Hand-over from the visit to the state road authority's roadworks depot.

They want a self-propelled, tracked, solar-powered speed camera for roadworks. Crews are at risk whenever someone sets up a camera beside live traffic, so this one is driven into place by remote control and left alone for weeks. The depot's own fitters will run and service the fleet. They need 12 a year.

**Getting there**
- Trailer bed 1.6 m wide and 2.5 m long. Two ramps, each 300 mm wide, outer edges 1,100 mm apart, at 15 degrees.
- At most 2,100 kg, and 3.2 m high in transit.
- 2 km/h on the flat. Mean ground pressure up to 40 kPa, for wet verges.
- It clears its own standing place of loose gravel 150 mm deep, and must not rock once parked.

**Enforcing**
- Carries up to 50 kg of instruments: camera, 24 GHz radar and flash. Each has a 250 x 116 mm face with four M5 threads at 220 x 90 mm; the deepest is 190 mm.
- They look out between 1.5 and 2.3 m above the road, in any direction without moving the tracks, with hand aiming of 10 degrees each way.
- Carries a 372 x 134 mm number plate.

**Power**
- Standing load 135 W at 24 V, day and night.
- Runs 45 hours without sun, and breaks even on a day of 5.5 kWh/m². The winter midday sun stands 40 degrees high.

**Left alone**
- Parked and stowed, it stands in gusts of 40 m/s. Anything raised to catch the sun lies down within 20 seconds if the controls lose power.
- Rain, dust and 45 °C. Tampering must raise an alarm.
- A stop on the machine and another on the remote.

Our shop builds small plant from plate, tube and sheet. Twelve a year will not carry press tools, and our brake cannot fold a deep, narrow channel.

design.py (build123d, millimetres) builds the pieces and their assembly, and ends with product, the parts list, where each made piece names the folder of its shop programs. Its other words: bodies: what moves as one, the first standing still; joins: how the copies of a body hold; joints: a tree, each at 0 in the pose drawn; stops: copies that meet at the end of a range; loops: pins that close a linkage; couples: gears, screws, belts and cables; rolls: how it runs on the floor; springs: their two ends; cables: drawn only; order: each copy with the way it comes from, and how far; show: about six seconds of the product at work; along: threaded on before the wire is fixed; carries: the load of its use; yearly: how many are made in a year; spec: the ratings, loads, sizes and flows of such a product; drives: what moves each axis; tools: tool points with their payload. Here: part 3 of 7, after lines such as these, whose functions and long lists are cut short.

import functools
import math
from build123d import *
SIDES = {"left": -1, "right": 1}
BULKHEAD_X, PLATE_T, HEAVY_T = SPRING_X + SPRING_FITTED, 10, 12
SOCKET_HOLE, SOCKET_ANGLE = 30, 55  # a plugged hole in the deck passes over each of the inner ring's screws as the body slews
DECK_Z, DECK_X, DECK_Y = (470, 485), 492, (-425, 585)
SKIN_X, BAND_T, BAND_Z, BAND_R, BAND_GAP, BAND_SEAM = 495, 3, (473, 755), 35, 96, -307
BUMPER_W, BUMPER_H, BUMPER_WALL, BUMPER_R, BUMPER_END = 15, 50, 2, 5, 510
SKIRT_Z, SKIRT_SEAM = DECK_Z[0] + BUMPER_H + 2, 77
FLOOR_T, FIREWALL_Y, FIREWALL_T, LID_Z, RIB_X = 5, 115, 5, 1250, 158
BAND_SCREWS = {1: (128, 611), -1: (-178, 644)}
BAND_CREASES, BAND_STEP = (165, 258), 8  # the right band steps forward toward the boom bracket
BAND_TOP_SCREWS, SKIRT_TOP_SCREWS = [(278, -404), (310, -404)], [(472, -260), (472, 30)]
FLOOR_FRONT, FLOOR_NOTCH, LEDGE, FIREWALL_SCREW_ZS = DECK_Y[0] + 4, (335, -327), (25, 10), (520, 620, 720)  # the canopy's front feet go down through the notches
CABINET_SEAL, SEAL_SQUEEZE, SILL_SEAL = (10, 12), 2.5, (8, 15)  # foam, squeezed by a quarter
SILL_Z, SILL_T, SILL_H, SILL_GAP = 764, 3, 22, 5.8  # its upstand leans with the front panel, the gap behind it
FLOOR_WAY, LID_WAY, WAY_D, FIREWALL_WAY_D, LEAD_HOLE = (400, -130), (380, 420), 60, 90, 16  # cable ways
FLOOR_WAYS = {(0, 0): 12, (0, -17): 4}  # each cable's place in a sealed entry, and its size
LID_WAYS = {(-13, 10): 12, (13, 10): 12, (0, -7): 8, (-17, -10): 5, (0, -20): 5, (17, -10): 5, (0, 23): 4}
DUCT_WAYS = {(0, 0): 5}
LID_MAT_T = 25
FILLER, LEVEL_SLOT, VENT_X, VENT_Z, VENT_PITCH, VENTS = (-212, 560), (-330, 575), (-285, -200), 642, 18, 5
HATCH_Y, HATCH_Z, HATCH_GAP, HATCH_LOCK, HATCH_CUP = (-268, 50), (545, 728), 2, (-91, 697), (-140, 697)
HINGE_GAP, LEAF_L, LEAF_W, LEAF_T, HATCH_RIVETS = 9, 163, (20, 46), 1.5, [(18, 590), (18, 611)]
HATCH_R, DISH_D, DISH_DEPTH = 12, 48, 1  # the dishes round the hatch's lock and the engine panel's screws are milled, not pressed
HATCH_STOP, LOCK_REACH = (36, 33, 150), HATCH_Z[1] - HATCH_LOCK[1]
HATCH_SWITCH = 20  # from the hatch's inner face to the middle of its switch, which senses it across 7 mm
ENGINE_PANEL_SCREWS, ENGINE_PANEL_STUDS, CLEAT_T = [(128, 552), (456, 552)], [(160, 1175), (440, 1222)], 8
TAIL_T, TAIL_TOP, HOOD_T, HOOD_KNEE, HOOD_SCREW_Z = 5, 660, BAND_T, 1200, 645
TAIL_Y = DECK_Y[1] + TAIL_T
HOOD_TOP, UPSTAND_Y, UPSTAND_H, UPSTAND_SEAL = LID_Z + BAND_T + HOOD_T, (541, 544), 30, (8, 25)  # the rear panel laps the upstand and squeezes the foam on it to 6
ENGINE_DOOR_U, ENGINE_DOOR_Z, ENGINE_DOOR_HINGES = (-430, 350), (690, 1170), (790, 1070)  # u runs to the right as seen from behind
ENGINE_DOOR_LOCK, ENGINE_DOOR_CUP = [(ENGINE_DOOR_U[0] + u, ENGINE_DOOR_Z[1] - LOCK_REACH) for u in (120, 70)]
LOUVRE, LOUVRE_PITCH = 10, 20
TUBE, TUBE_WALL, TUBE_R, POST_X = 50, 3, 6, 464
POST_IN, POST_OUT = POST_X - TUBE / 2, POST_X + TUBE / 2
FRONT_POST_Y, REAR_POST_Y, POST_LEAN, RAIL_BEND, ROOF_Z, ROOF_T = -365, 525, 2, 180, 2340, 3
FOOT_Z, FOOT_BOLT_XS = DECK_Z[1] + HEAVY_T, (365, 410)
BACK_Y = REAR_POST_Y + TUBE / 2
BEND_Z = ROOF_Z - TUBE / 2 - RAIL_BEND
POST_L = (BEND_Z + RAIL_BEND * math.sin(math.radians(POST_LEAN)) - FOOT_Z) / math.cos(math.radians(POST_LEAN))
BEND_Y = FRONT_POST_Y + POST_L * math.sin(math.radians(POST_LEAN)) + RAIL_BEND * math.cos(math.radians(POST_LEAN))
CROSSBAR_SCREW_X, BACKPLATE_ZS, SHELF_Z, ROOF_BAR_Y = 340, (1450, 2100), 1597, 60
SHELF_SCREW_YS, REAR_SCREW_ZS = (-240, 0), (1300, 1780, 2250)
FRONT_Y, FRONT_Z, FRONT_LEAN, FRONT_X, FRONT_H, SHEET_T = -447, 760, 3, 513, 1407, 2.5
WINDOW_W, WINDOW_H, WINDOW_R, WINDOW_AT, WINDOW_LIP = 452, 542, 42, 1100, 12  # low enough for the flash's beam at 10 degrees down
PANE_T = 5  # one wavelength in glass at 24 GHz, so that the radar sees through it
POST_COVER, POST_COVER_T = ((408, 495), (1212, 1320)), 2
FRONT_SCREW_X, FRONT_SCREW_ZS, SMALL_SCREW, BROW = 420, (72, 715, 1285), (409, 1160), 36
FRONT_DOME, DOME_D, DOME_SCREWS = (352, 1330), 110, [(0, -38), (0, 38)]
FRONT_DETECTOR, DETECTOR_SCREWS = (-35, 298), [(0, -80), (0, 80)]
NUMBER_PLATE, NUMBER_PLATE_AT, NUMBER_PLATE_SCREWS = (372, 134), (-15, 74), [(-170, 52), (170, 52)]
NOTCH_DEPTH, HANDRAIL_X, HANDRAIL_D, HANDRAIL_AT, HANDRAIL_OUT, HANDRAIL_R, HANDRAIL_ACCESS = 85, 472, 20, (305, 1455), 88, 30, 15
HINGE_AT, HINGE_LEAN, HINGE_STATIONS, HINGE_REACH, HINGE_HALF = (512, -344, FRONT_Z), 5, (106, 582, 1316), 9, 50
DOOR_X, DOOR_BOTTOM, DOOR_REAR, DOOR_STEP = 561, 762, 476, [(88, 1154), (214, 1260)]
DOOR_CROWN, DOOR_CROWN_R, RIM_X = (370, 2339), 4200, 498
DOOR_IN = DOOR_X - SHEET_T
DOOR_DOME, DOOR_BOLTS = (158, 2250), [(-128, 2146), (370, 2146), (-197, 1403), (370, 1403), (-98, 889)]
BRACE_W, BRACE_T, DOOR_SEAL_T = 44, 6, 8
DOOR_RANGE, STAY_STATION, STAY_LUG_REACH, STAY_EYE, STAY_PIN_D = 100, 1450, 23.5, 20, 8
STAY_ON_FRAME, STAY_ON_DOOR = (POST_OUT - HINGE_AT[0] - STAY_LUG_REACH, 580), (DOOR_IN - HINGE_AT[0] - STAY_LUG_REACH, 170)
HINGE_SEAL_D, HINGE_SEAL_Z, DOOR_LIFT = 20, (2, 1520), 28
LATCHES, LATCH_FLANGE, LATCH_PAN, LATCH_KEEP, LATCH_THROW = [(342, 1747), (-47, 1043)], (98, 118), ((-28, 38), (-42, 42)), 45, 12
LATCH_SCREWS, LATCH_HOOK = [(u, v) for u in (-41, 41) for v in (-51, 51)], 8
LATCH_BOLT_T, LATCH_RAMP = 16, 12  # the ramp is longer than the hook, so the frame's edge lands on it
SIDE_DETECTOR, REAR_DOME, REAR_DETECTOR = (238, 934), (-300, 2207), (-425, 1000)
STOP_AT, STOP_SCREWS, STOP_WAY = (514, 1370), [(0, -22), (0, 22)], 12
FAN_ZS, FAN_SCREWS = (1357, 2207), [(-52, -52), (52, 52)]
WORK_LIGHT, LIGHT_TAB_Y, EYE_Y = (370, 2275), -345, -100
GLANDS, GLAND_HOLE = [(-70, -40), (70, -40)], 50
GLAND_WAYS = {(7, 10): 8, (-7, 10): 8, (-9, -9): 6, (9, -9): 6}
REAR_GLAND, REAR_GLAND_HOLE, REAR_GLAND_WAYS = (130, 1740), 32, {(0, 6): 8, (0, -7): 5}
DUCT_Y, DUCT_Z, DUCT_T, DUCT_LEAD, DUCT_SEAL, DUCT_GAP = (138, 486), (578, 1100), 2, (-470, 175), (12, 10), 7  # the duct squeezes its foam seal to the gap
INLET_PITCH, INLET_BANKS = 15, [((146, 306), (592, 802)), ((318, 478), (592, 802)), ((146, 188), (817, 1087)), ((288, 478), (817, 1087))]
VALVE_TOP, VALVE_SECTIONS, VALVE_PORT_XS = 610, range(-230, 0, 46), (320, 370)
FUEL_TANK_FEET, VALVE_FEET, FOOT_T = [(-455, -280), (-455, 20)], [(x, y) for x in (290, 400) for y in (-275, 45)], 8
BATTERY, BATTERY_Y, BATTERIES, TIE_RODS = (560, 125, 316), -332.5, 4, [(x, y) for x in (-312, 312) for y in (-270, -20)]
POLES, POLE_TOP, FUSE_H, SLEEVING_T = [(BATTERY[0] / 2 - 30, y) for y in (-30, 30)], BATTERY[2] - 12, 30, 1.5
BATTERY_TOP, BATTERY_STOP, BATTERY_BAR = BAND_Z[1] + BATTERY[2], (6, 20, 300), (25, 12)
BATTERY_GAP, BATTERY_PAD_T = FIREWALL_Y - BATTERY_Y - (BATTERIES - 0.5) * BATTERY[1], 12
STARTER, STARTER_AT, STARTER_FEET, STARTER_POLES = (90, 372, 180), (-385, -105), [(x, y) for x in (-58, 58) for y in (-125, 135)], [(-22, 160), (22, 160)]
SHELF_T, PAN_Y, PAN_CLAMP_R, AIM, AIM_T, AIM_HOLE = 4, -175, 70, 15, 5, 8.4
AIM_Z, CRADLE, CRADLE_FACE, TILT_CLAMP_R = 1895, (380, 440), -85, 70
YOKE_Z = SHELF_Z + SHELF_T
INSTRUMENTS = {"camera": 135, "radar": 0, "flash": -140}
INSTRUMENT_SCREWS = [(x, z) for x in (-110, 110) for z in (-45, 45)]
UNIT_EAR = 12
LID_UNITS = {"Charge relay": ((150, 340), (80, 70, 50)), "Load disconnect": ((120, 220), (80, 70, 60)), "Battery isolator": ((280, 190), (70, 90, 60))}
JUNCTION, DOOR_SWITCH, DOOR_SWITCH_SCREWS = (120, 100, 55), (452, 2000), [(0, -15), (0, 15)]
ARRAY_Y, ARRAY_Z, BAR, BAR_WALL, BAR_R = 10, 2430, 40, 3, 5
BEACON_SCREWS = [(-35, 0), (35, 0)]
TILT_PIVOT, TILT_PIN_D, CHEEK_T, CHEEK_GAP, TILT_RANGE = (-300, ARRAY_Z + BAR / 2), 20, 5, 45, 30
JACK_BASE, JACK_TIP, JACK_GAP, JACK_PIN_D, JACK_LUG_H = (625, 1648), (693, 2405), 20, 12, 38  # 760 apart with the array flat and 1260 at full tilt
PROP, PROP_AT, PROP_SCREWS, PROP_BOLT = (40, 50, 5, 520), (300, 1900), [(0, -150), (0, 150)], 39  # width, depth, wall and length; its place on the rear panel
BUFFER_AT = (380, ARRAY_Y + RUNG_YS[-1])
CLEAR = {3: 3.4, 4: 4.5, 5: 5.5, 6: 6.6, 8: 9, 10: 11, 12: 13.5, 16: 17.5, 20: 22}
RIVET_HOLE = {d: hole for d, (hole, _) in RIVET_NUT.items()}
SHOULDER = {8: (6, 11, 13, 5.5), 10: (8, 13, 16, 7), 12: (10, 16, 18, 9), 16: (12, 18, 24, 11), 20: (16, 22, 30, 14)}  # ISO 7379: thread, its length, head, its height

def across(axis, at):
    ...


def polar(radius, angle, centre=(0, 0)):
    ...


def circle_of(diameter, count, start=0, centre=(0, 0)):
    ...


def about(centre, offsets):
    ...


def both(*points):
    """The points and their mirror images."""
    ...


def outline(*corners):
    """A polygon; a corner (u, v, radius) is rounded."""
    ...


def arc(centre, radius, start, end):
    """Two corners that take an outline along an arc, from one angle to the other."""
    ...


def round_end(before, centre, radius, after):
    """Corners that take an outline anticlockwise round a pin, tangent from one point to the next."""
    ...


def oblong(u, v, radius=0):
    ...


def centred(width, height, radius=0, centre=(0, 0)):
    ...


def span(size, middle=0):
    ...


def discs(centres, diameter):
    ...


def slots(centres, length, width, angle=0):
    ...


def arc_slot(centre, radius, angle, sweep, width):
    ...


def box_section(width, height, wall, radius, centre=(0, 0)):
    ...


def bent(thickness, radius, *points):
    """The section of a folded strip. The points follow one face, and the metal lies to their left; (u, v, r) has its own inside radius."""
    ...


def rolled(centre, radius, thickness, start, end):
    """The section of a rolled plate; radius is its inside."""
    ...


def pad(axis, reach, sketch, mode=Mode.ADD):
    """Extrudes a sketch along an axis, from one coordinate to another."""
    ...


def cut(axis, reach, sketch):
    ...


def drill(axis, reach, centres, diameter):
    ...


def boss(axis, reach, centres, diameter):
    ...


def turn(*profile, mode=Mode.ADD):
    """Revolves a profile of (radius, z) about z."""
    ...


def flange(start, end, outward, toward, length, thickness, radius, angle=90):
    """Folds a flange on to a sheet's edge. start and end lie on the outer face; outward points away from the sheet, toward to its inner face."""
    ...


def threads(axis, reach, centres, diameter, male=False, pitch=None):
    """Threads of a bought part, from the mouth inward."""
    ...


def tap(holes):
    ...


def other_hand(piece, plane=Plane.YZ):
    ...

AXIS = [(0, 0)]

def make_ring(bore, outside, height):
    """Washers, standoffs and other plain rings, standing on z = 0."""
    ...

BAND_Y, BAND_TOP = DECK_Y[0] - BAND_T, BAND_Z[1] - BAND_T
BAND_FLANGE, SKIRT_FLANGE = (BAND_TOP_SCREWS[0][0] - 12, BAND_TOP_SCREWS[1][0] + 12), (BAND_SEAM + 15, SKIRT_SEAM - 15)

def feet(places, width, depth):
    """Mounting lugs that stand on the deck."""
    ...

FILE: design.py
def make_valve_bank():
    """Five proportional sections and an unloading valve, each with its coils."""
    with BuildPart() as bank:
        pad("z", (DECK_Z[1], VALVE_TOP), oblong((285, 405), (-255, 25), 4))
        for y in (*VALVE_SECTIONS, 0):
            boss("x", (235, 455), [(y, 560)], 38)
        feet(VALVE_FEET, 30, 44)
    return bank.part


POLE_THREADS, FUSE_STUD = threads("z", (POLE_TOP, POLE_TOP - 14), POLES, 8), threads("z", (0, -12), AXIS, 8, True)


def make_battery():
    length, width, height = BATTERY
    with BuildPart() as battery:
        pad("z", (0, height), centred(length, width, 6))
        cut("y", span(width), oblong((length / 2 - 60, length / 2), (height - 30, height)))
        boss("z", (height - 30, POLE_TOP), POLES, 20)
        tap(POLE_THREADS)
    return battery.part


def make_starter_battery():
    """Two blocks end to end in a case with four feet."""
    width, length, height = STARTER
    with BuildPart() as battery:
        pad("z", (0, height), centred(width, length, 6))
        cut("z", (height - 31, height - 30), centred(width, length) - centred(width - 2, length - 2, 5))
        boss("z", (height, height + 12), STARTER_POLES, 20)
        for foot in STARTER_FEET:
            pad("z", (0, FLOOR_T), centred(28, 40, 5, (foot[0] - math.copysign(2, foot[0]), foot[1])))
        drill("z", (0, FLOOR_T), STARTER_FEET, CLEAR[6])
    return battery.part


def make_terminal_fuse():
    """On each plus pole, under its own insulating cap."""
    with BuildPart() as fuse:
        pad("z", (0, FUSE_H), centred(24, 24, 4))
        tap(FUSE_STUD)
    return fuse.part


def make_battery_stop():
    thickness, height, length = BATTERY_STOP
    with BuildPart() as stop:
        pad("y", span(length), oblong((BATTERY_GAP, BATTERY_GAP + thickness), (0, height)))
    return stop.part


def make_battery_pad():
    """Takes up the batteries' tolerance; they squeeze it by a sixth."""
    _, height, length = BATTERY_STOP
    with BuildPart() as strip:
        pad("y", span(length), oblong((BATTERY_GAP - BATTERY_PAD_T, BATTERY_GAP), (0, height)))
    return strip.part


def make_battery_clamp():
    """Lies along the joint between two batteries, and leaves their terminals open to a spanner."""
    (width, height), x = BATTERY_BAR, TIE_RODS[-1][0]
    with BuildPart() as clamp:
        pad("x", span(2 * x + 30), centred(width, height, 0, (0, height / 2)))
        drill("z", (0, height), both((x, 0)), CLEAR[8])
    return clamp.part

def make_clamp_sleeve():
    """Insulates the clamp where it passes the terminals."""
    width, height = BATTERY_BAR
    with BuildPart() as sleeve:
        pad("x", span(BATTERY[0] + 30), centred(width + 2 * SLEEVING_T, height + 2 * SLEEVING_T, SLEEVING_T, (0, height / 2)))
        cut("x", span(BATTERY[0] + 30), centred(width, height, 0, (0, height / 2)))
    return sleeve.part


# ---------------------------------------------------------------- base band and engine covers
def band(side, step=0):
    """A front corner of the base band, with the flange that lies on the floor; its inner end may step forward."""
    inner = [(BAND_GAP, BAND_Y - step), (BAND_CREASES[0], BAND_Y - step, BAND_T), (BAND_CREASES[1], BAND_Y, BAND_T)] if step else [(BAND_GAP, BAND_Y)]
    corner = [(side * x, *rest) for x, *rest in (*inner, (SKIN_X, BAND_Y), (SKIN_X, BAND_SEAM - 1))]
    pad("z", (BAND_Z[0], BAND_TOP), bent(BAND_T, BAND_R, *corner[::side]))
    flange(*[(side * x, BAND_Y, BAND_TOP) for x in BAND_FLANGE], UP, (0, 1, 0), 32, BAND_T, BAND_T)
    drill("z", (BAND_Z[1], BAND_Z[1] + BAND_T), [(side * x, y) for x, y in BAND_TOP_SCREWS], CLEAR[5])
    drill("y", (BAND_Y - step, DECK_Y[0] - step), [BAND_SCREWS[side]], CLEAR[8])


def make_right_band():
    with BuildPart() as right:
        band(1, BAND_STEP)
    return right.part


def make_band_pad():
    """On the front wall, under the right band's screw."""
    return make_ring(CLEAR[8], 36, BAND_STEP)


def make_left_band():
    reach, (x, z) = (BAND_Y, DECK_Y[0]), FILLER
    with BuildPart() as left:
        band(-1)
        cut("y", reach, outline((x - 70, BAND_Z[0]), (-BAND_GAP, BAND_Z[0]), (-BAND_GAP, z + 54), (x - 70, z + 54, 65)))
        cut("y", reach, slots([LEVEL_SLOT], 86, 24, 90))
        cut("y", reach, slots([(sum(VENT_X) / 2, VENT_Z + k * VENT_PITCH) for k in range(VENTS)], VENT_X[1] - VENT_X[0], 9))
    return left.part


def skirt(side):
    x = side * SKIN_X
    pad("x", (side * DECK_X, x), oblong((BAND_SEAM + 1, SKIRT_SEAM - 1), (SKIRT_Z, BAND_TOP)))
    flange(*[(x, y, BAND_TOP) for y in SKIRT_FLANGE], UP, (-side, 0, 0), 36, BAND_T, BAND_T)
    drill("z", (BAND_Z[1], BAND_Z[1] + BAND_T), [(side * u, v) for u, v in SKIRT_TOP_SCREWS], CLEAR[5])


def make_left_skirt():
    with BuildPart() as left:
        skirt(-1)
    return left.part


def hatch_opening(along, heights):
    """Its hinge stands at the far end."""
    (free, hinged), (low, high) = along, heights
    return oblong((free - HATCH_GAP, hinged + HINGE_GAP), (low - HATCH_GAP, high + HATCH_GAP), HATCH_R + HATCH_GAP)


def make_hatch_skirt():
    with BuildPart() as right:
        skirt(1)
        cut("x", (DECK_X, SKIN_X), hatch_opening(HATCH_Y, HATCH_Z))
    return right.part


def hatch_sheet(face, along, heights, lock, cup):
    reach = (face - BAND_T, face)
    pad("x", reach, oblong(along, heights, HATCH_R))
    drill("x", reach, [lock], 20.5)
    drill("x", reach, [cup], 36)
    return reach


def make_hatch():
    with BuildPart() as hatch:
        drill("x", hatch_sheet(SKIN_X, HATCH_Y, HATCH_Z, HATCH_LOCK, HATCH_CUP), HATCH_RIVETS, 4)
        drill("x", (SKIN_X - DISH_DEPTH, SKIN_X), [HATCH_LOCK], DISH_D)
    return hatch.part


def make_engine_door():
    """Gives the oil, coolant and filters; the cooling air leaves through it. It faces +x."""
    with BuildPart() as door:
        reach = hatch_sheet(TAIL_Y + HOOD_T, ENGINE_DOOR_U, ENGINE_DOOR_Z, ENGINE_DOOR_LOCK, ENGINE_DOOR_CUP)
        cut("x", reach, slots([(u, z) for u in (-280, -115, 50, 215) for z in range(740, 1090, LOUVRE_PITCH)], 145, LOUVRE))
    return door.part


def make_hatch_stop():
    """An angle that stiffens an opening's free edge from behind and carries its switch; the lock holds the hatch against it."""
    width, depth, length = HATCH_STOP
    with BuildPart() as stop:
        pad("z", span(length), bent(BAND_T, BAND_T, (0, -width / 2), (0, width / 2), (-depth, width / 2)))
        drill("y", (width / 2 - BAND_T, width / 2), about((-HATCH_SWITCH, 0), DOOR_SWITCH_SCREWS), CLEAR[4])
    return stop.part


def hatch_leaf(way, width, knuckles):
    """A leaf of a hatch's hinge, along z; the sheet's inner face is at x = -3."""
    pad("z", span(LEAF_L), oblong((-BAND_T - LEAF_T, -BAND_T), sorted((way * 4.2, way * width))))
    for k in knuckles:
        reach = span(LEAF_L / 5 - 0.4, k * LEAF_L / 5)
        boss("z", reach, AXIS, 7)
        pad("z", reach, outline((0, 0), (-BAND_T, way * 4.4), (-BAND_T - LEAF_T, way * 4.4), (-3.4, 0)))


def make_hatch_hinge_fixed():
    with BuildPart() as leaf:
        hatch_leaf(1, LEAF_W[0], (-2, 0, 2))
        boss("z", span(LEAF_L), AXIS, 3)
    return leaf.part


def make_hatch_hinge_leaf():
    with BuildPart() as leaf:
        hatch_leaf(-1, LEAF_W[1], (-1, 1))
        drill("z", span(LEAF_L), AXIS, 3.1)
        drill("x", (-BAND_T - LEAF_T, -BAND_T), about((-HATCH_Y[1] - HINGE_GAP / 2, -sum(HATCH_Z) / 2), HATCH_RIVETS), 4)
    return leaf.part


LOCK_THREAD, BEZEL_THREAD = threads("z", (4, -2), AXIS, 20, True, 1), threads("z", (4, 0), AXIS, 20, pitch=1)


def make_cam_lock():
    """z = 0 at the hatch's outer face."""
    with BuildPart() as lock:
        turn((6.05, 4), (10, 4), (10, -BAND_T), (14, -BAND_T), (14, -9), (6.05, -9), (6.05, 1), (7.5, 1), (7.5, 3), (6.05, 3))
        cut("z", (-9, -5), discs(AXIS, 18.6) & oblong((-1, 10), (-1, 10)))
    return lock.part


def make_lock_cam():
    with BuildPart() as cam:
        turn((0, 4), (6, 4), (6, 2.9), (7.4, 2.9), (7.4, 1.1), (6, 1.1), (6, -12), (0, -12))
        pad("x", span(16), bent(2.5, 2, (-8, -12), (LOCK_REACH - 4, -12), (LOCK_REACH - 4, -BAND_T - 2.6), (LOCK_REACH + 14, -BAND_T - 2.6)))
        pad("z", (-8.5, -5.5), oblong((-1, 1), (5, 9)))
        cut("z", (0, 4), centred(2, 8))
    return cam.part


def make_lock_bezel():
    return make_ring(20, 26, 4)


def make_finger_cup():
    with BuildPart() as cup:
        turn((0, -16), (17, -16), (18.5, -BAND_T - 0.1), (17.9, -BAND_T - 0.1), (17.9, 0), (22, 0), (21, 2), (16.6, 2), (15.6, -14.6), (0, -14.6))
    return cup.part


def engine_sheet():
    (step_y, step_z), (corner_y, top) = DOOR_STEP
    rear, notch = TAIL_Y + HOOD_T, BUMPER_END + 2
    pad("x", span(BAND_T), outline((SKIRT_SEAM + 1, SKIRT_Z), (notch, SKIRT_Z), (notch, TAIL_TOP - 61), (notch + 59, TAIL_TOP + 2), (rear, TAIL_TOP + 2), (rear, HOOD_KNEE), (BACK_Y + 10, top - 6), (corner_y + 2, top - 6),
                                    (step_y + 4, step_z - 5), (step_y + 4, FRONT_Z - 2), (SKIRT_SEAM + 1, FRONT_Z - 2)))
    drill("x", span(BAND_T), ENGINE_PANEL_SCREWS, CLEAR[8])
    drill("x", span(BAND_T), ENGINE_PANEL_STUDS, 6)
    drill("x", span(BAND_T), about(SIDE_DETECTOR, DETECTOR_SCREWS), CLEAR[5])
    drill("x", span(BAND_T), [SIDE_DETECTOR], LEAD_HOLE)


def make_engine_panel():
    with BuildPart() as panel:
        engine_sheet()
        drill("x", (BAND_T / 2 - DISH_DEPTH, BAND_T / 2), ENGINE_PANEL_SCREWS, DISH_D)
    return panel.part


def make_radiator_panel():
    """The left engine panel: cooling air comes in through it, round the detector, by 0.09 m2 of slots."""
    with BuildPart() as panel:
        engine_sheet()
        for (front, rear), (low, high) in INLET_BANKS:
            cut("x", span(BAND_T), slots([((front + rear) / 2, z) for z in range(low, high + 1, INLET_PITCH)], rear - front, LOUVRE))
    return panel.part


def make_engine_hood():
    top, reach = HOOD_TOP, (TAIL_Y, TAIL_Y + HOOD_T)
    with BuildPart() as hood:
        pad("x", span(2 * DECK_X - 1), bent(HOOD_T, HOOD_T, (reach[1], HOOD_SCREW_Z - 15), (reach[1], HOOD_KNEE), (BACK_Y + 10, top), (REAR_POST_Y - 15, top)))
        for side in (-1, 1):
            cut("z", (top - HOOD_T, top), oblong(sorted((side * (POST_IN - 2), side * DECK_X)), (REAR_POST_Y - 15, BACK_Y + 2)))
        drill("z", (top - HOOD_T, top), both((CROSSBAR_SCREW_X, REAR_POST_Y)), CLEAR[6])
        drill("y", reach, both((CROSSBAR_SCREW_X, HOOD_SCREW_Z)), CLEAR[6])
        cut("y", reach, hatch_opening(ENGINE_DOOR_U, ENGINE_DOOR_Z).mirror(Plane.YZ))
        drill("y", reach, about(REAR_DETECTOR, DETECTOR_SCREWS), CLEAR[5])
        drill("y", reach, [REAR_DETECTOR], LEAD_HOLE)
    return hood.part


def make_hood_upstand():
    """Welded along the hood's top, between the posts: rain off the rear panel stays outside it."""
    with BuildPart() as upstand:
        pad("y", UPSTAND_Y, oblong(span(2 * (POST_IN - 2)), (HOOD_TOP, HOOD_TOP + UPSTAND_H)))
    return upstand.part


def make_upstand_seal():
    """At its free size; its ends press on the posts, and are tucked down between post and hood."""
    thickness, height = UPSTAND_SEAL
    face = (UPSTAND_Y[1], UPSTAND_Y[1] + thickness)
    with BuildPart() as seal:
        pad("x", span(2 * (POST_IN + 2)), oblong(face, (HOOD_TOP, HOOD_TOP + height)))
        for side in (-1, 1):
            pad("x", sorted(side * (POST_IN + u) for u in span(4)), oblong(face, (LID_Z, HOOD_TOP)))
    return seal.part


# ---------------------------------------------------------------- canopy
POST = Pos(0, FRONT_POST_Y, FOOT_Z) * Rot(-POST_LEAN, 0, 0)
FRONT = Pos(0, FRONT_Y, FRONT_Z) * Rot(-FRONT_LEAN, 0, 0)
HINGE = Pos(HINGE_AT) * Rot(-HINGE_LEAN, 0, 0)
BEND_CENTRE, ROOF_R = (BEND_Y, BEND_Z), RAIL_BEND + TUBE / 2 + ROOF_T
RAIL_START = TUBE / 2 * math.tan(math.radians(POST_LEAN))


def side_view(frame, y, z):
    """Where a point of a leaning frame lies in (y, z)."""
    return tuple((frame * Pos(0, y, z)).position)[1:]


def post_y(z, offset=0):
    """The front post's middle at a height, or a line beside it."""
    return FRONT_POST_Y + (z - FOOT_Z) * math.tan(math.radians(POST_LEAN)) + offset / math.cos(math.radians(POST_LEAN))


def front_y(z, offset=0):
    """The front panel's outer face at a height, or a plane behind it."""
    return FRONT_Y + (z - FRONT_Z) * math.tan(math.radians(FRONT_LEAN)) + offset / math.cos(math.radians(FRONT_LEAN))


def canopy_tube():
    return box_section(TUBE, TUBE, TUBE_WALL, TUBE_R)


def make_roof_rail():
    """Front post and roof rail in one bend."""
    start, knee = side_view(POST, 0, RAIL_START), side_view(POST, 0, POST_L)
    crown = (BEND_Y, BEND_Z + RAIL_BEND)
    with BuildPart() as rail:
        with BuildLine(Plane.YZ) as path:
            Line(start, knee)
            RadiusArc(knee, crown, RAIL_BEND)
            Line(crown, (BACK_Y, crown[1]))
        sweep(POST * Pos(0, 0, RAIL_START) * canopy_tube(), path.wire())
        for diameter, way in ((CLEAR[8], 1), (HANDRAIL_ACCESS, -1)):
            extrude(POST * (across("y", 0) * discs([(HANDRAIL_X - POST_X, z) for z in HANDRAIL_AT], diameter)), amount=way * TUBE, mode=Mode.SUBTRACT)
    return rail.part


def make_rear_post():
    with BuildPart() as post:
        pad("z", (FOOT_Z, ROOF_Z - TUBE), canopy_tube())
        drill("y", (0, TUBE / 2), [(0, z) for z in REAR_SCREW_ZS], RIVET_HOLE[6])
        drill("x", span(TUBE), [(STOP_AT[0] - REAR_POST_Y, STOP_AT[1])], STOP_WAY)  # stop button's lead
    return post.part


def make_crossbar():
    with BuildPart() as bar:
        pad("x", span(2 * POST_IN), canopy_tube())
        drill("z", (0, TUBE / 2), both((CROSSBAR_SCREW_X, 0)), RIVET_HOLE[6])
    return bar.part


def make_shelf_rail():
    low, rear = SHELF_Z - TUBE, REAR_POST_Y - TUBE / 2
    with BuildPart() as rail:
        pad("y", (post_y(low), rear), box_section(TUBE, TUBE, TUBE_WALL, TUBE_R, (0, SHELF_Z - TUBE / 2)))
        cut("x", span(TUBE), outline((post_y(low, -TUBE), low), (post_y(low, TUBE / 2), low), (post_y(SHELF_Z, TUBE / 2), SHELF_Z), (post_y(low, -TUBE), SHELF_Z)))
        drill("z", (SHELF_Z - TUBE / 2, SHELF_Z), [(0, y) for y in SHELF_SCREW_YS], RIVET_HOLE[6])
    return rail.part


def make_canopy_foot():
    inner = FOOT_BOLT_XS[0] - 25
    with BuildPart() as foot:
        pad("z", (DECK_Z[1], FOOT_Z), oblong((inner, POST_OUT + 1), span(TUBE + 10), 12))
        drill("z", (DECK_Z[1], FOOT_Z), [(x, 0) for x in FOOT_BOLT_XS], CLEAR[12])
    return foot.part


def make_roof():
    reach = (ROOF_Z, ROOF_Z + ROOF_T)
    with BuildPart() as roof:
        pad("x", span(2 * DECK_X), bent(ROOF_T, ROOF_R - ROOF_T, side_view(POST, -TUBE / 2, POST_L - 15), (post_y(ROOF_Z, -TUBE / 2), ROOF_Z), (BACK_Y + SHEET_T, ROOF_Z)))
        drill("z", reach, GLANDS, GLAND_HOLE)
        drill("z", reach, both(BUFFER_AT), CLEAR[8])
    return roof.part


def make_side_frame():
    """Frames the door's opening. The latches hook behind its edges, and a tab over the lower one keeps the shut door on its pins."""
    (step_y, step_z), (corner_y, corner_z) = DOOR_STEP
    upper, lower = (y + LATCH_KEEP for y, _ in LATCHES)
    top, rear, sill, head = ROOF_Z - 1, BACK_Y - 8, FRONT_Z + 50, ROOF_Z - 78
    with BuildPart() as frame:
        pad("x", span(BAND_T), outline((post_y(FRONT_Z, -17), FRONT_Z), (step_y + 47, FRONT_Z), (step_y + 47, step_z - 34), (corner_y + 10, corner_z - 65), (rear, corner_z - 65), (rear, top), (post_y(top, -17), top, ROOF_R - 11)))
        cut("x", span(BAND_T), outline((post_y(sill, 55), sill, 30), (lower, sill, 30), (lower, step_z + 24, 60), (corner_y - 22, corner_z + 50, 60), (upper, corner_z + 50, 30), (upper, head, 30), (post_y(top, 55), head, 130)))
        pad("x", span(BAND_T), oblong((lower - 24, lower + 10), (LATCHES[1][1] + 18, LATCHES[1][1] + 48), 4))
        drill("x", span(BAND_T), ENGINE_PANEL_STUDS, CLEAR[6])
        drill("x", span(BAND_T), about(DOOR_SWITCH, DOOR_SWITCH_SCREWS), CLEAR[4])
        drill("x", span(BAND_T), [STOP_AT], STOP_WAY)
    return frame.part


def lid_screws():
    return [hole for at, size in LID_UNITS.values() for hole in about(at, ears(size[0]))]


def make_engine_lid():
    """Welded to the side frames, the posts and the crossbar; its front edge lies on the cabinet's seal."""
    reach, front, notch = (LID_Z, LID_Z + BAND_T), FIREWALL_Y - CABINET_SEAL[1], REAR_POST_Y - TUBE / 2
    with BuildPart() as lid:
        pad("z", reach, outline((-POST_OUT, front), (POST_OUT, front), (POST_OUT, notch), (POST_IN, notch, TUBE_R), (POST_IN, BACK_Y - 8), (-POST_IN, BACK_Y - 8), (-POST_IN, notch, TUBE_R), (-POST_OUT, notch)))
        drill("z", reach, both((CROSSBAR_SCREW_X, REAR_POST_Y)), CLEAR[6])
        drill("z", reach, lid_screws(), RIVET_HOLE[5])
        drill("z", reach, [LID_WAY], WAY_D)
    return lid.part


def make_lid_insulation():
    """Foil-faced, under the lid: it keeps the engine's heat out of the cabinet."""
    reach = (LID_Z - LID_MAT_T, LID_Z)
    with BuildPart() as mat:
        pad("z", reach, oblong(span(2 * POST_IN + 30), (FIREWALL_Y + FIREWALL_T + 2, REAR_POST_Y - TUBE / 2 - 4)))
        drill("z", reach, [LID_WAY], WAY_D + 10)
        drill("z", reach, lid_screws(), 16)
    return mat.part


BATTEN_Z, BATTEN_FOOT, BATTEN_X, BATTEN_DEPTH = (FRONT_SCREW_ZS[0] + FRONT_SCREW_ZS[-1]) / 2, 4, FRONT_SCREW_X - 20, 88
SILL_HOLES = both(*[(x, FRONT_POST_Y) for x in FOOT_BOLT_XS])


def make_panel_batten():
    """Holds the front panel off the post, and shuts the cabinet off from the corner outside it, which drains downward; one piece serves both sides."""
    def mirrored(x, heights):
        return sorted({(x, way * (z - BATTEN_Z)) for z in heights for way in (-1, 1)})

    with BuildPart() as batten:
        pad("z", span(2 * (BATTEN_Z - BATTEN_FOOT)), bent(BAND_T, BAND_T, (BATTEN_X, SHEET_T), (POST_IN, SHEET_T), (POST_IN, BATTEN_DEPTH)))
        drill("y", (SHEET_T, SHEET_T + BAND_T), mirrored(FRONT_SCREW_X, FRONT_SCREW_ZS), RIVET_HOLE[6])
        drill("y", (SHEET_T, SHEET_T + BAND_T), mirrored(SMALL_SCREW[0], SMALL_SCREW[1:]), RIVET_HOLE[4])
    return batten.part


def make_front_sill():
    """The cabinet's bottom between the front panel and the floor, with an ear over each of the floor's notches. The foot bolts are reached through its plugged holes."""
    (notch_x, notch_y), width, top = FLOOR_NOTCH, CABINET_SEAL[0], SILL_Z + SILL_T
    face, batten, post, lip, angle = front_y(top, SHEET_T + BAND_T), front_y(top, BATTEN_DEPTH), post_y(top, TUBE / 2), BATTEN_X - 2, 90 + FRONT_LEAN
    turn_up = front_y(SILL_Z, SHEET_T + SILL_GAP) + 2 * SILL_T * math.tan(math.radians(angle / 2))
    ear = (notch_x - width - 2, notch_y + width + 2)
    half = [(lip, turn_up), (BATTEN_X, turn_up), (BATTEN_X, face), (POST_IN - BAND_T, face, BAND_T + 1), (POST_IN - BAND_T, batten), (POST_IN, batten), (POST_IN, post, TUBE_R), (POST_OUT, post), (POST_OUT, ear[1]),
            (*ear, 8), (ear[0], FLOOR_FRONT + width - 1, 4)]
    with BuildPart() as sill:
        pad("z", (SILL_Z, top), outline(*half, *[(-x, *rest) for x, *rest in half[::-1]]))
        flange((-lip, turn_up, SILL_Z), (lip, turn_up, SILL_Z), (0, -1, 0), UP, SILL_H, SILL_T, SILL_T, angle)
        drill("z", (SILL_Z, top), SILL_HOLES, SOCKET_HOLE)
    return sill.part


def make_sill_seal():
    """On the sill's upstand, between the battens, in the front panel's frame and at its free size."""
    (thickness, height), back, top = SILL_SEAL, SHEET_T + SILL_GAP, SILL_Z - FRONT_Z + SILL_H
    with BuildPart() as seal:
        pad("x", span(2 * BATTEN_X), oblong((back - thickness, back), (top - height, top)))
    return seal.part


STRUT_Y, STRUT_T = -372, 8


def make_pivot_cheek():
    front, rear = 165, 112
    foot = polar(ROOF_R, front, BEND_CENTRE)
    with BuildPart() as cheek:
        pad("x", span(CHEEK_T), outline(*round_end(polar(ROOF_R, rear, BEND_CENTRE), TILT_PIVOT, 26, (STRUT_Y, ROOF_Z, 30)), (STRUT_Y, foot[1]), foot, *arc(BEND_CENTRE, ROOF_R, front, rear)))
        drill("x", span(CHEEK_T), [TILT_PIVOT], TILT_PIN_D)
    return cheek.part


def make_cheek_strut():
    with BuildPart() as strut:
        pad("y", (STRUT_Y, STRUT_Y + STRUT_T), oblong(span(CHEEK_GAP), (FRONT_Z + FRONT_H - NOTCH_DEPTH + 4, ROOF_Z - 20)))
    return strut.part


def make_light_tab():
    root = POST_X - CHEEK_GAP / 2 - CHEEK_T - WORK_LIGHT[0]
    with BuildPart() as tab:
        pad("y", span(CHEEK_T), outline(*round_end((root, 44), (0, 0), 50, (root, -44))))
        drill("y", span(CHEEK_T), AXIS, CLEAR[8])
        drill("y", span(CHEEK_T), [(0, -24)], 10)
    return tab.part


def make_lifting_eye():
    top = ROOF_Z + ROOF_T
    with BuildPart() as eye:
        pad("x", span(HEAVY_T), outline(*round_end((EYE_Y + 90, top), (EYE_Y, top + 26), 30, polar(ROOF_R, 106, BEND_CENTRE)), *arc(BEND_CENTRE, ROOF_R, 106, 90), (BEND_Y, top)))
        drill("x", span(HEAVY_T), [(EYE_Y, top + 26)], 28)
    return eye.part


def make_jack_lug():
    """Stands out from a crossbar, through the rear panel."""
    low, high = span(JACK_LUG_H, JACK_BASE[1])
    with BuildPart() as lug:
        pad("x", span(PLATE_T), outline(*round_end((BACK_Y, low), JACK_BASE, 18, (BACK_Y, high))))
        drill("x", span(PLATE_T), [JACK_BASE], JACK_PIN_D)
    return lug.part


# ---------------------------------------------------------------- front, doors and rear
def in_front(point):
    """A point of the upper body in the front panel's own frame."""
    return tuple((FRONT.inverse() * Pos(point)).position)


def window(grow=0):
    return centred(WINDOW_W + 2 * grow, WINDOW_H + 2 * grow, WINDOW_R + grow, (0, WINDOW_AT))


def make_front_panel():
    """Its outer face is y = 0; the returns carry the door hinges."""
    low, high = (in_front((HINGE * Pos(0, -HINGE_REACH, z)).position)[1:] for z in (-10, 1525))
    skin, notch = (0, SHEET_T), span(CHEEK_GAP + 5, POST_X)
    with BuildPart() as panel:
        pad("z", (0, high[1]), bent(SHEET_T, SHEET_T, (-FRONT_X, 170), (-FRONT_X, 0), (FRONT_X, 0), (FRONT_X, 170)))
        pad("x", span(2 * FRONT_X), outline((0, low[1]), low, high, (92, FRONT_H + 85, 70), (82, FRONT_H), (0, FRONT_H)), Mode.INTERSECT)
        flange((8 - notch[0], 0, FRONT_H), (notch[0] - 8, 0, FRONT_H), UP, (0, 1, 0), BROW, SHEET_T, SHEET_T)
        for side in (-1, 1):
            cut("y", skin, centred(notch[1] - notch[0], 2 * NOTCH_DEPTH, 4, (side * POST_X, FRONT_H)))
        cut("y", skin, window())
        drill("y", skin, both(*[(FRONT_SCREW_X, z) for z in FRONT_SCREW_ZS]), CLEAR[6])
        drill("y", skin, [SMALL_SCREW], CLEAR[4])
        drill("y", skin, both(*about(FRONT_DOME, DOME_SCREWS)) + about(FRONT_DETECTOR, DETECTOR_SCREWS), CLEAR[5])
        drill("y", skin, [*both(FRONT_DOME), FRONT_DETECTOR], LEAD_HOLE)
        drill("y", skin, about(NUMBER_PLATE_AT, NUMBER_PLATE_SCREWS), RIVET_HOLE[5])
        drill("y", skin, [in_front((POST * Pos(HANDRAIL_X, -HANDRAIL_OUT + 10, z)).position)[::2] for z in HANDRAIL_AT], HANDRAIL_D + 4)
    return panel.part


def make_window_seal():
    """Its grooves are at their free width; the sheet and the glass squeeze its lips."""
    with BuildPart() as seal:
        pad("y", (-5, SHEET_T + 5), window(WINDOW_LIP) - window(-WINDOW_LIP - 4))
        fillet(seal.faces().sort_by(Axis.Y)[0].edges(), 3)
        cut("y", span(SHEET_T - 1.4, SHEET_T / 2), window(WINDOW_LIP + 1) - window())
        cut("y", span(PANE_T - 1, SHEET_T / 2), window(-6))
    return seal.part


def make_window_pane():
    with BuildPart() as pane:
        pad("y", span(PANE_T, SHEET_T / 2), window(-6))
    return pane.part


def make_post_cover():
    """Lies on the front panel between the notch and the handrail, under the top screw."""
    with BuildPart() as cover:
        pad("y", (-POST_COVER_T, 0), oblong(*POST_COVER, 4))
        drill("y", (-POST_COVER_T, 0), [(FRONT_SCREW_X, FRONT_SCREW_ZS[-1])], CLEAR[6])
    return cover.part


def make_number_plate():
    with BuildPart() as plate:
        pad("z", (0, 3), centred(*NUMBER_PLATE, 10))
        cut("z", (2, 3), centred(NUMBER_PLATE[0] - 8, NUMBER_PLATE[1] - 8, 7))
        drill("z", (0, 3), NUMBER_PLATE_SCREWS, CLEAR[5])
    return plate.part


def make_handrail():
    """Its ends stand on the post at y = 0."""
    low, high = HANDRAIL_AT
    with BuildPart() as rail:
        with BuildLine(Plane.YZ) as path:
            FilletPolyline((0, low), (-HANDRAIL_OUT, low), (-HANDRAIL_OUT, high), (0, high), radius=HANDRAIL_R)
        sweep(across("y", 0) * discs([(0, low)], HANDRAIL_D), path.wire())
        drill("y", (-20, 0), [(0, low), (0, high)], 8)
    return rail.part


DOOR_OUT = DOOR_X - HINGE_AT[0]
DOOR_FOLD = DOOR_OUT - SHEET_T / math.sqrt(2)
DOOR_FLAT = DOOR_FOLD + 2 * SHEET_T * math.tan(math.pi / 8)
CROWN_CENTRE = (DOOR_CROWN[0], DOOR_CROWN[1] - DOOR_CROWN_R)
CROWN_ANGLES = (math.degrees(math.acos((DOOR_REAR - DOOR_CROWN[0]) / DOOR_CROWN_R)), 97.2)


def door_edge(z):
    """Where the door's face starts to fold, at a height."""
    return HINGE_AT[1] + (z - HINGE_AT[2]) * math.tan(math.radians(HINGE_LEAN)) + DOOR_FLAT / math.cos(math.radians(HINGE_LEAN)), z


def make_right_door():
    rear, front = (polar(DOOR_CROWN_R, angle, CROWN_CENTRE) for angle in CROWN_ANGLES)
    low, high, skin = door_edge(DOOR_BOTTOM), door_edge(front[1] - 1), (DOOR_IN, DOOR_X)
    with BuildPart() as door:
        pad("x", skin, outline(low, (DOOR_STEP[0][0], DOOR_BOTTOM), *DOOR_STEP, (rear[0], DOOR_STEP[1][1]), rear, *arc(CROWN_CENTRE, DOOR_CROWN_R, *CROWN_ANGLES), front, high))
        chamfer_width = (DOOR_OUT + DOOR_FOLD) / math.sqrt(2) - HINGE_REACH
        flange((DOOR_X, *low), (DOOR_X, *high), heading(HINGE, (0, -1, 0)), (-1, 0, 0), chamfer_width, SHEET_T, SHEET_T, 45)
        for latch in LATCHES:
            (front_edge, rear_edge), (sill, head) = LATCH_PAN
            cut("x", skin, Pos(latch) * oblong((front_edge - LATCH_HOOK - 2, rear_edge + 0.5), (sill - 0.5, head + 0.5), 5))
            drill("x", skin, about(latch, LATCH_SCREWS), RIVET_HOLE[4])
        drill("x", skin, DOOR_BOLTS, CLEAR[6])
        drill("x", skin, about(DOOR_DOME, DOME_SCREWS), CLEAR[5])
        drill("x", skin, [DOOR_DOME], LEAD_HOLE)
    return door.part


def make_left_door():
    return other_hand(make_right_door())


def make_door_rim():
    """The door's sill, step and rear edge in one strip; it presses on the seal."""
    with BuildPart() as rim:
        pad("x", span(DOOR_IN - RIM_X), bent(SHEET_T, SHEET_T, (door_edge(DOOR_BOTTOM)[0], DOOR_BOTTOM), (DOOR_STEP[0][0], DOOR_BOTTOM), *DOOR_STEP, (DOOR_REAR, DOOR_STEP[1][1]), (DOOR_REAR, DOOR_CROWN[1] - 5)))
    return rim.part


def make_door_cap():
    with BuildPart() as cap:
        pad("x", span(DOOR_IN - RIM_X), rolled(CROWN_CENTRE, DOOR_CROWN_R - SHEET_T, SHEET_T, *CROWN_ANGLES))
    return cap.part


def make_door_seal():
    """At its free height; the door's rim and cap sink a quarter into its middle. Down the hinge side it is a gutter, open at the foot."""
    (step_y, step_z), (corner_y, corner_z), margin, (rear, front) = *DOOR_STEP, 3, CROWN_ANGLES
    sill = [(door_edge(DOOR_BOTTOM)[0], DOOR_BOTTOM - margin), (step_y + margin, DOOR_BOTTOM - margin), (step_y + margin, step_z - 1.5), (corner_y + 1, corner_z - margin)]
    crown = [polar(DOOR_CROWN_R + margin, rear + (front - rear) * k / 5, CROWN_CENTRE) for k in range(6)]
    gutter = [polar(RAIL_BEND - 10, angle, BEND_CENTRE) for angle in (128, 152, 176)] + [(post_y(FRONT_Z, 10), FRONT_Z + 5)]
    with BuildPart() as seal:
        pad("x", span(DOOR_SEAL_T), bent(10, 3, *sill, (DOOR_REAR + margin, corner_z - margin), (DOOR_REAR + margin, crown[0][1]), *crown[1:], *gutter))
    return seal.part


def make_hinge_seal():
    """A bulb on the hinge line, between the front panel's return and the door's edge, notched at each hinge; +x is inward."""
    with BuildPart() as seal:
        boss("z", HINGE_SEAL_Z, AXIS, HINGE_SEAL_D)
        for z in HINGE_STATIONS:
            cut("z", (z - HINGE_HALF - 1, z + HINGE_HALF + DOOR_LIFT + 1), oblong((-HINGE_SEAL_D, 7.5), span(2 * HINGE_SEAL_D)))
    return seal.part


STAY_L = math.dist(STAY_ON_FRAME, STAY_ON_DOOR)
STAY_STROKE = math.dist(STAY_ON_FRAME, polar(math.hypot(*STAY_ON_DOOR), math.degrees(math.atan2(*STAY_ON_DOOR[::-1])) - DOOR_RANGE)) - STAY_L
STAY_GLAND = STAY_L - 60


def make_door_stay():
    """The tube of a telescopic stay, along z from its pin on the frame. It stops the door, and its catch holds it open against its lean and the wind."""
    end = STAY_GLAND + 10
    with BuildPart() as stay:
        turn((0, 6), (7, 6), (9, 20), (9, end), (5.1, end), (5.1, STAY_GLAND), (7, STAY_GLAND), (7, 60), (0, 60))
        actuator_eye(0, STAY_EYE - 0.4, STAY_PIN_D)
    return stay.part


def make_stay_rod():
    collar = STAY_GLAND - STAY_STROKE
    with BuildPart() as rod:
        turn((0, collar - 10), (6.9, collar - 10), (6.9, collar), (5, collar), (5, STAY_L), (0, STAY_L))
        actuator_eye(STAY_L, STAY_EYE - 0.4, STAY_PIN_D)
    return rod.part

def make_stay_lug():
    """Round the stay's pin; its root, toward +x, is welded to the door or the side frame."""
    with BuildPart() as lug:
        pad("z", span(HEAVY_T), outline((STAY_LUG_REACH, 32), (STAY_LUG_REACH, 100), *round_end((STAY_LUG_REACH - 8, 100), (0, 0), 11, (STAY_LUG_REACH - 6, 32))))
        drill("z", span(HEAVY_T), AXIS, SHOULDER[STAY_PIN_D][0])
    return lug.part


def make_door_brace():
    """Stiffens the door's skin from inside."""
    top_front, top_rear, middle_front, middle_rear, foot = DOOR_BOLTS
    knee = (middle_front[0] + 40, foot[1] + 60)
    with BuildPart() as brace:
        for start, end in ((top_front, top_rear), (middle_front, middle_rear), (top_front, middle_front), (middle_front, knee), (knee, foot)):
            run = Vector(end) - Vector(start)
            pad("x", span(BRACE_T), slots([tuple(Vector(start) + run / 2)[:2]], run.length + BRACE_W, BRACE_W, math.degrees(math.atan2(run.Y, run.X))))
        drill("x", span(BRACE_T), DOOR_BOLTS, 6)
    return brace.part


def hinge_half(reach, face, hand):
    """A weld-on hinge's barrel, and its flag, which points to +x and lies on the inside of the sheet."""
    boss("z", reach, AXIS, 14)
    pad("z", reach, oblong((0, HINGE_REACH), span(4)))
    pad("z", reach, oblong((0, HINGE_REACH + 20), sorted(SIDES[hand] * y for y in (face, face + math.copysign(3, face)))))


def hinge_pin(hand):
    with BuildPart() as half:
        hinge_half((-HINGE_HALF, -1), FRONT_X - SHEET_T - HINGE_AT[0], hand)
        boss("z", (-1, 0), AXIS, 13)
        turn((0, 0), (3.95, 0), (3.95, 24), (3, 25), (0, 25))
    return half.part


def make_left_hinge_pin():
    return hinge_pin("left")


def make_right_hinge_pin():
    return hinge_pin("right")


def hinge_socket(hand):
    with BuildPart() as half:
        hinge_half((0, HINGE_HALF), SHEET_T / 2, hand)
        drill("z", (0, 27), AXIS, 8)
    return half.part


def make_left_hinge_socket():
    return hinge_socket("left")


def make_right_hinge_socket():
    return hinge_socket("right")


LATCH_DEPTH = DOOR_X - POST_OUT


def make_paddle_latch():
    """z = 0 at the door's outer face; the bolt shoots along +x."""
    (front, rear), (low, high), way = *LATCH_PAN, (-LATCH_DEPTH - LATCH_BOLT_T - 0.4, -LATCH_DEPTH)
    with BuildPart() as latch:
        pad("z", (0, 3), centred(*LATCH_FLANGE, 8))
        pad("z", (-26, 0), oblong(*LATCH_PAN, 5))
        cut("z", (-20, 3), oblong((front + 3, rear - 3), (low + 3, high - 3), 5))
        pad("z", (-20, 4), outline((front + 26, low + 6), (rear - 6, low + 6), (rear - 6, high - 6), (front + 26, high - 6), (front + 18, 0)))  # paddle
        pad("x", (front + 26, front + 36), outline((low + 6, 4), (high - 6, 4), (high - 8, 12), (0, 24, 20), (low + 8, 12)))  # its grip
        drill("z", (1, 4), [(20, 0)], 18)
        pad("z", (way[0] - 3, -26), oblong((-18, rear), span(28)))
        cut("z", way, oblong((18, rear), span(16.4)))
        cut("z", way, oblong((8 - LATCH_THROW, 18), span(22.4)))
        drill("z", (0, 3), LATCH_SCREWS, CLEAR[4])
    return latch.part


def make_latch_bolt():
    reach, tip = (-LATCH_DEPTH - LATCH_BOLT_T - 0.2, -LATCH_DEPTH - 0.2), LATCH_KEEP + LATCH_HOOK
    with BuildPart() as bolt:
        pad("y", span(16), outline((8, reach[0]), (tip - LATCH_RAMP, reach[0]), (tip, reach[1] - 1), (tip, reach[1]), (8, reach[1])))
        pad("z", reach, oblong((8, 18), span(22)))
    return bolt.part


def make_rear_panel():
    outer, start = BACK_Y + SHEET_T, DOOR_REAR + 8
    skin, ear = (BACK_Y, outer), (DOOR_IN, DOOR_X)
    with BuildPart() as panel:
        pad("z", (DOOR_STEP[1][1], ROOF_Z - 1), bent(SHEET_T, SHEET_T, (DOOR_X, start), (DOOR_X, outer), (-DOOR_X, outer), (-DOOR_X, start)))
        drill("x", ear, about(STOP_AT, STOP_SCREWS), CLEAR[4])
        drill("x", ear, [STOP_AT], LEAD_HOLE)
        drill("y", skin, both(*[(POST_X, z) for z in REAR_SCREW_ZS]), CLEAR[6])
        cut("y", skin, slots([(0, z + k * 14) for z in FAN_ZS for k in range(-3, 4)], 86, 7))
        drill("y", skin, [hole for z in FAN_ZS for hole in about((0, z), FAN_SCREWS)], CLEAR[4])
        drill("y", skin, about(REAR_DOME, DOME_SCREWS), CLEAR[5])
        drill("y", skin, [REAR_DOME], LEAD_HOLE)
        cut("y", skin, centred(JACK_GAP + 2 * PLATE_T + 14, TUBE - 2, 4, (0, JACK_BASE[1])))  # the crossbar behind closes it
        drill("y", skin, [REAR_GLAND], REAR_GLAND_HOLE)
        drill("y", skin, about(PROP_AT, PROP_SCREWS), RIVET_HOLE[6])
    return panel.part


# ---------------------------------------------------------------- fittings; each stands on z = 0
DOME_THREADS, DETECTOR_THREADS = threads("z", (0, 10), DOME_SCREWS, 5), threads("z", (0, 10), DETECTOR_SCREWS, 5)
STOP_THREADS, FAN_THREADS, SWITCH_THREADS = threads("z", (0, 10), STOP_SCREWS, 4), threads("z", (0, 10), FAN_SCREWS, 4), threads("z", (0, 10), DOOR_SWITCH_SCREWS, 4)
LIGHT_STUD, ANTENNA_STUD, BUFFER_STUD = threads("z", (0, -16), AXIS, 8, True), threads("z", (0, -18), AXIS, 12, True), threads("z", (0, -14), AXIS, 8, True)
DOME_EYE, DETECTOR_WINDOWS = (0, -8), [(0, 46), (0, -52)]


def make_dome_camera():
    r = DOME_D / 2
    with BuildPart() as dome:
        turn((0, 0), (r, 0), (r - 1, 32, 24), (24, 46), (0, 46))
        drill("z", (34, 46), [DOME_EYE], 52)
        drill("z", (34, 46), [(38, -6)], 11)
        drill("z", (32, 46), both((26, 34)), 6)
        tap(DOME_THREADS)
    return dome.part


def make_dome_lens():
    with BuildPart() as lens:
        turn((0, 34), (26, 34), (26, 66, 24), (0, 66))
    return lens.part


def make_detector():
    with BuildPart() as detector:
        pad("y", span(232), outline((-42, 0), (42, 0), (42, 56, 14), (-42, 56, 14)))
        fillet(detector.faces().filter_by(Axis.Y).edges().filter_by(lambda edge: edge.center().Z > 1), 6)
        for centre in DETECTOR_WINDOWS:
            cut("z", (46, 56), centred(72, 68, 0, centre))
        tap(DETECTOR_THREADS)
    return detector.part


def make_detector_lens():
    with BuildPart() as lens:
        pad("y", span(68), outline((-36, 46), (36, 46), (36, 55, 5), (-36, 55, 5)))
    return lens.part


def make_stop_box():
    with BuildPart() as box:
        pad("z", (0, 72), centred(64, 64, 6))
        cut("z", (24, 25), centred(70, 70) - centred(62, 62, 5))
        drill("z", (60, 72), AXIS, 22)  # 22 mm pilot-device hole
        tap(STOP_THREADS)
    return box.part


def make_stop_button():
    with BuildPart() as button:
        turn((0, 60), (11, 60), (11, 72), (15, 72), (15, 82), (11, 82), (11, 94), (20, 96), (20, 110, 7), (0, 113))
    return button.part


def make_work_light():
    with BuildPart() as light:
        turn((0, 0), (30, 0), (45, 20, 12), (45, 46), (35, 46), (35, 40), (0, 40))
        tap(LIGHT_STUD)
    return light.part


def make_light_lens():
    with BuildPart() as lens:
        boss("z", (40, 44), AXIS, 70)
        boss("z", (44, 46), AXIS + circle_of(44, 6), 17)
    return lens.part


def make_beacon():
    with BuildPart() as beacon:
        turn((0, 0), (55, 0), (55, 10), (52, 10), (50, 36, 10), (0, 38))
        drill("z", (0, 38), BEACON_SCREWS, CLEAR[5])
        drill("z", (6, 38), BEACON_SCREWS, 11)
    return beacon.part


def make_antenna():
    with BuildPart() as antenna:
        turn((0, 0), (45, 0), (42, 28, 14), (0, 30))
        tap(ANTENNA_STUD)
    return antenna.part


def make_wind_sensor():
    with BuildPart() as sensor:
        turn((0, 0), (20, 0), (20, 30), (38, 50), (38, 80), (0, 80))
        boss("z", (80, 100), circle_of(60, 4), 6)
        turn((0, 100), (38, 100), (36, 112, 6), (0, 116))
        tap(ANTENNA_STUD)
    return sensor.part


def make_carrier_buffer():
    height = ARRAY_Z - ROOF_Z - ROOF_T
    with BuildPart() as buffer:
        turn((0, 0), (25, 0), (18, height, 3), (0, height))
        tap(BUFFER_STUD)
    return buffer.part


def grommet(hole, sheet, wall=5):
    """Its flange stands on z = 0, and its lip catches behind the sheet."""
    r = hole / 2
    turn((r - wall, -sheet - 3), (r + 1, -sheet - 3), (r + 1.2, -sheet), (r, -sheet), (r, 0), (r + 6, 0), (r + 4, 5), (r - wall, 5))


def cable_entry(hole, sheet, ways):
    """Seals and grips each cable in a hole of its own."""
    with BuildPart() as entry:
        grommet(hole, sheet, hole / 2)
        for centre, d in ways.items():
            drill("z", (-sheet - 3, 5), [centre], d)
    return entry.part


def make_floor_grommet():
    return cable_entry(WAY_D, FLOOR_T, FLOOR_WAYS)


def make_lid_grommet():
    return cable_entry(WAY_D, BAND_T, LID_WAYS)


def make_firewall_grommet():
    with BuildPart() as ring:
        grommet(FIREWALL_WAY_D, FIREWALL_T)
    return ring.part


def make_roof_gland():
    return cable_entry(GLAND_HOLE, ROOF_T, GLAND_WAYS)


def make_rear_gland():
    return cable_entry(REAR_GLAND_HOLE, SHEET_T, REAR_GLAND_WAYS)


def make_duct_grommet():
    return cable_entry(LEAD_HOLE, DUCT_T, DUCT_WAYS)


def make_cable_bush():
    r, length = STOP_WAY / 2, TUBE + BAND_T + 1
    with BuildPart() as bush:
        turn((r - 2, -length), (r - 0.5, -length), (r, 1 - length), (r, 0), (r + 2, 0), (r + 2, 2), (r - 2, 2))
    return bush.part


def make_brow_seal():
    """Between the front panel's top flange and the roof."""
    with BuildPart() as seal:
        pad("x", span(2 * (POST_X - CHEEK_GAP / 2 - 12)), oblong((BROW, BROW + 5), (FRONT_H - 3, FRONT_H + 7), 1.5))
    return seal.part


def make_filter_fan():
    with BuildPart() as fan:
        pad("z", (0, 38), centred(120, 120, 6))
        drill("z", (0, 34), AXIS, 112)
        boss("z", (6, 34), AXIS, 44)
        for slot in circle_of(80, 8):
            drill("z", (34, 38), [slot], 11)
        tap(FAN_THREADS)
    return fan.part


def make_door_switch():
    with BuildPart() as switch:
        pad("z", (0, 20), centred(26, 70, 3))
        tap(SWITCH_THREADS)
    return switch.part


# ---------------------------------------------------------------- instruments and electrics, all
PAN_SCREWS = [(0, 0), (-PAN_CLAMP_R, 0), (PAN_CLAMP_R, 0)]
TILT_SCREWS = [(0, 0), (TILT_CLAMP_R, 0)]
CRADLE_BACK = CRADLE_FACE + AIM_T
INSTRUMENT_THREADS = threads("z", (0, -12), INSTRUMENT_SCREWS, 5)
PORT = (170, 90)


def make_instrument_shelf():
    y, reach = (SHELF_SCREW_YS[0] - 25, SHELF_SCREW_YS[1] + 25), (SHELF_Z, YOKE_Z)
    with BuildPart() as shelf:
        pad("z", reach, oblong(span(2 * POST_OUT - 8), y))
        for edge, way in zip(y, (-1, 1)):
            flange((10 - POST_IN, edge, YOKE_Z), (POST_IN - 10, edge, YOKE_Z), (0, way, 0), DOWN, 36, SHELF_T, SHELF_T + 1)
        drill("z", reach, both(*[(POST_X, v) for v in SHELF_SCREW_YS]), CLEAR[6])
        drill("z", reach, about((0, PAN_Y), PAN_SCREWS), AIM_HOLE)
    return shelf.part


def make_pan_yoke():
    """Stands on z = 0, round the pan axis."""
    x, axis = CRADLE[0] / 2 + AIM_T, AIM_Z - YOKE_Z
    with BuildPart() as yoke:
        pad("y", (-45, TILT_CLAMP_R + 25), bent(AIM_T, 8, (-x, axis + 40), (-x, 0), (x, 0), (x, axis + 40)))
        drill("z", (0, AIM_T), AXIS, AIM_HOLE)
        drill("x", span(2 * x), [(0, axis)], AIM_HOLE)
        for angle in (0, 180):
            cut("z", (0, AIM_T), arc_slot((0, 0), PAN_CLAMP_R, angle, AIM, CLEAR[8]))
        cut("x", span(2 * x), arc_slot((0, axis), TILT_CLAMP_R, 0, AIM, CLEAR[8]))
    return yoke.part


def make_instrument_cradle():
    """Round the tilt axis; the instruments look out through its face."""
    x, rear, face = CRADLE[0] / 2, TILT_CLAMP_R + 20, (CRADLE_FACE, CRADLE_BACK)
    with BuildPart() as cradle:
        pad("z", span(CRADLE[1]), bent(AIM_T, 8, (-x, rear), (-x, CRADLE_FACE), (x, CRADLE_FACE), (x, rear)))
        drill("x", span(2 * x), TILT_SCREWS, AIM_HOLE)
        drill("y", face, [(0, INSTRUMENTS["camera"])], 92)
        for name in ("radar", "flash"):
            cut("y", face, centred(PORT[0] + 2, PORT[1] + 2, 11, (0, INSTRUMENTS[name])))
        drill("y", face, [hole for z in INSTRUMENTS.values() for hole in about((0, z), INSTRUMENT_SCREWS)], CLEAR[5])
    return cradle.part


def instrument_case(depth):
    pad("z", (-depth, 0), centred(250, 116, 8))
    tap(INSTRUMENT_THREADS)


def make_enforcement_camera():
    with BuildPart() as camera:
        instrument_case(190)
        turn((0, 0), (45, 0), (45, 22), (39, 22), (36, 10), (0, 14))
    return camera.part


def make_radar():
    with BuildPart() as radar:
        instrument_case(60)
        pad("z", (0, 8), centred(*PORT, 10))
    return radar.part


def make_infrared_flash():
    with BuildPart() as flash:
        instrument_case(140)
        pad("z", (0, 6), centred(*PORT, 10))
        boss("z", (6, 9), [(x, y) for x in (-54, -18, 18, 54) for y in (-20, 20)], 28)
    return flash.part


def ears(width):
    return both((width / 2 + UNIT_EAR, 0))
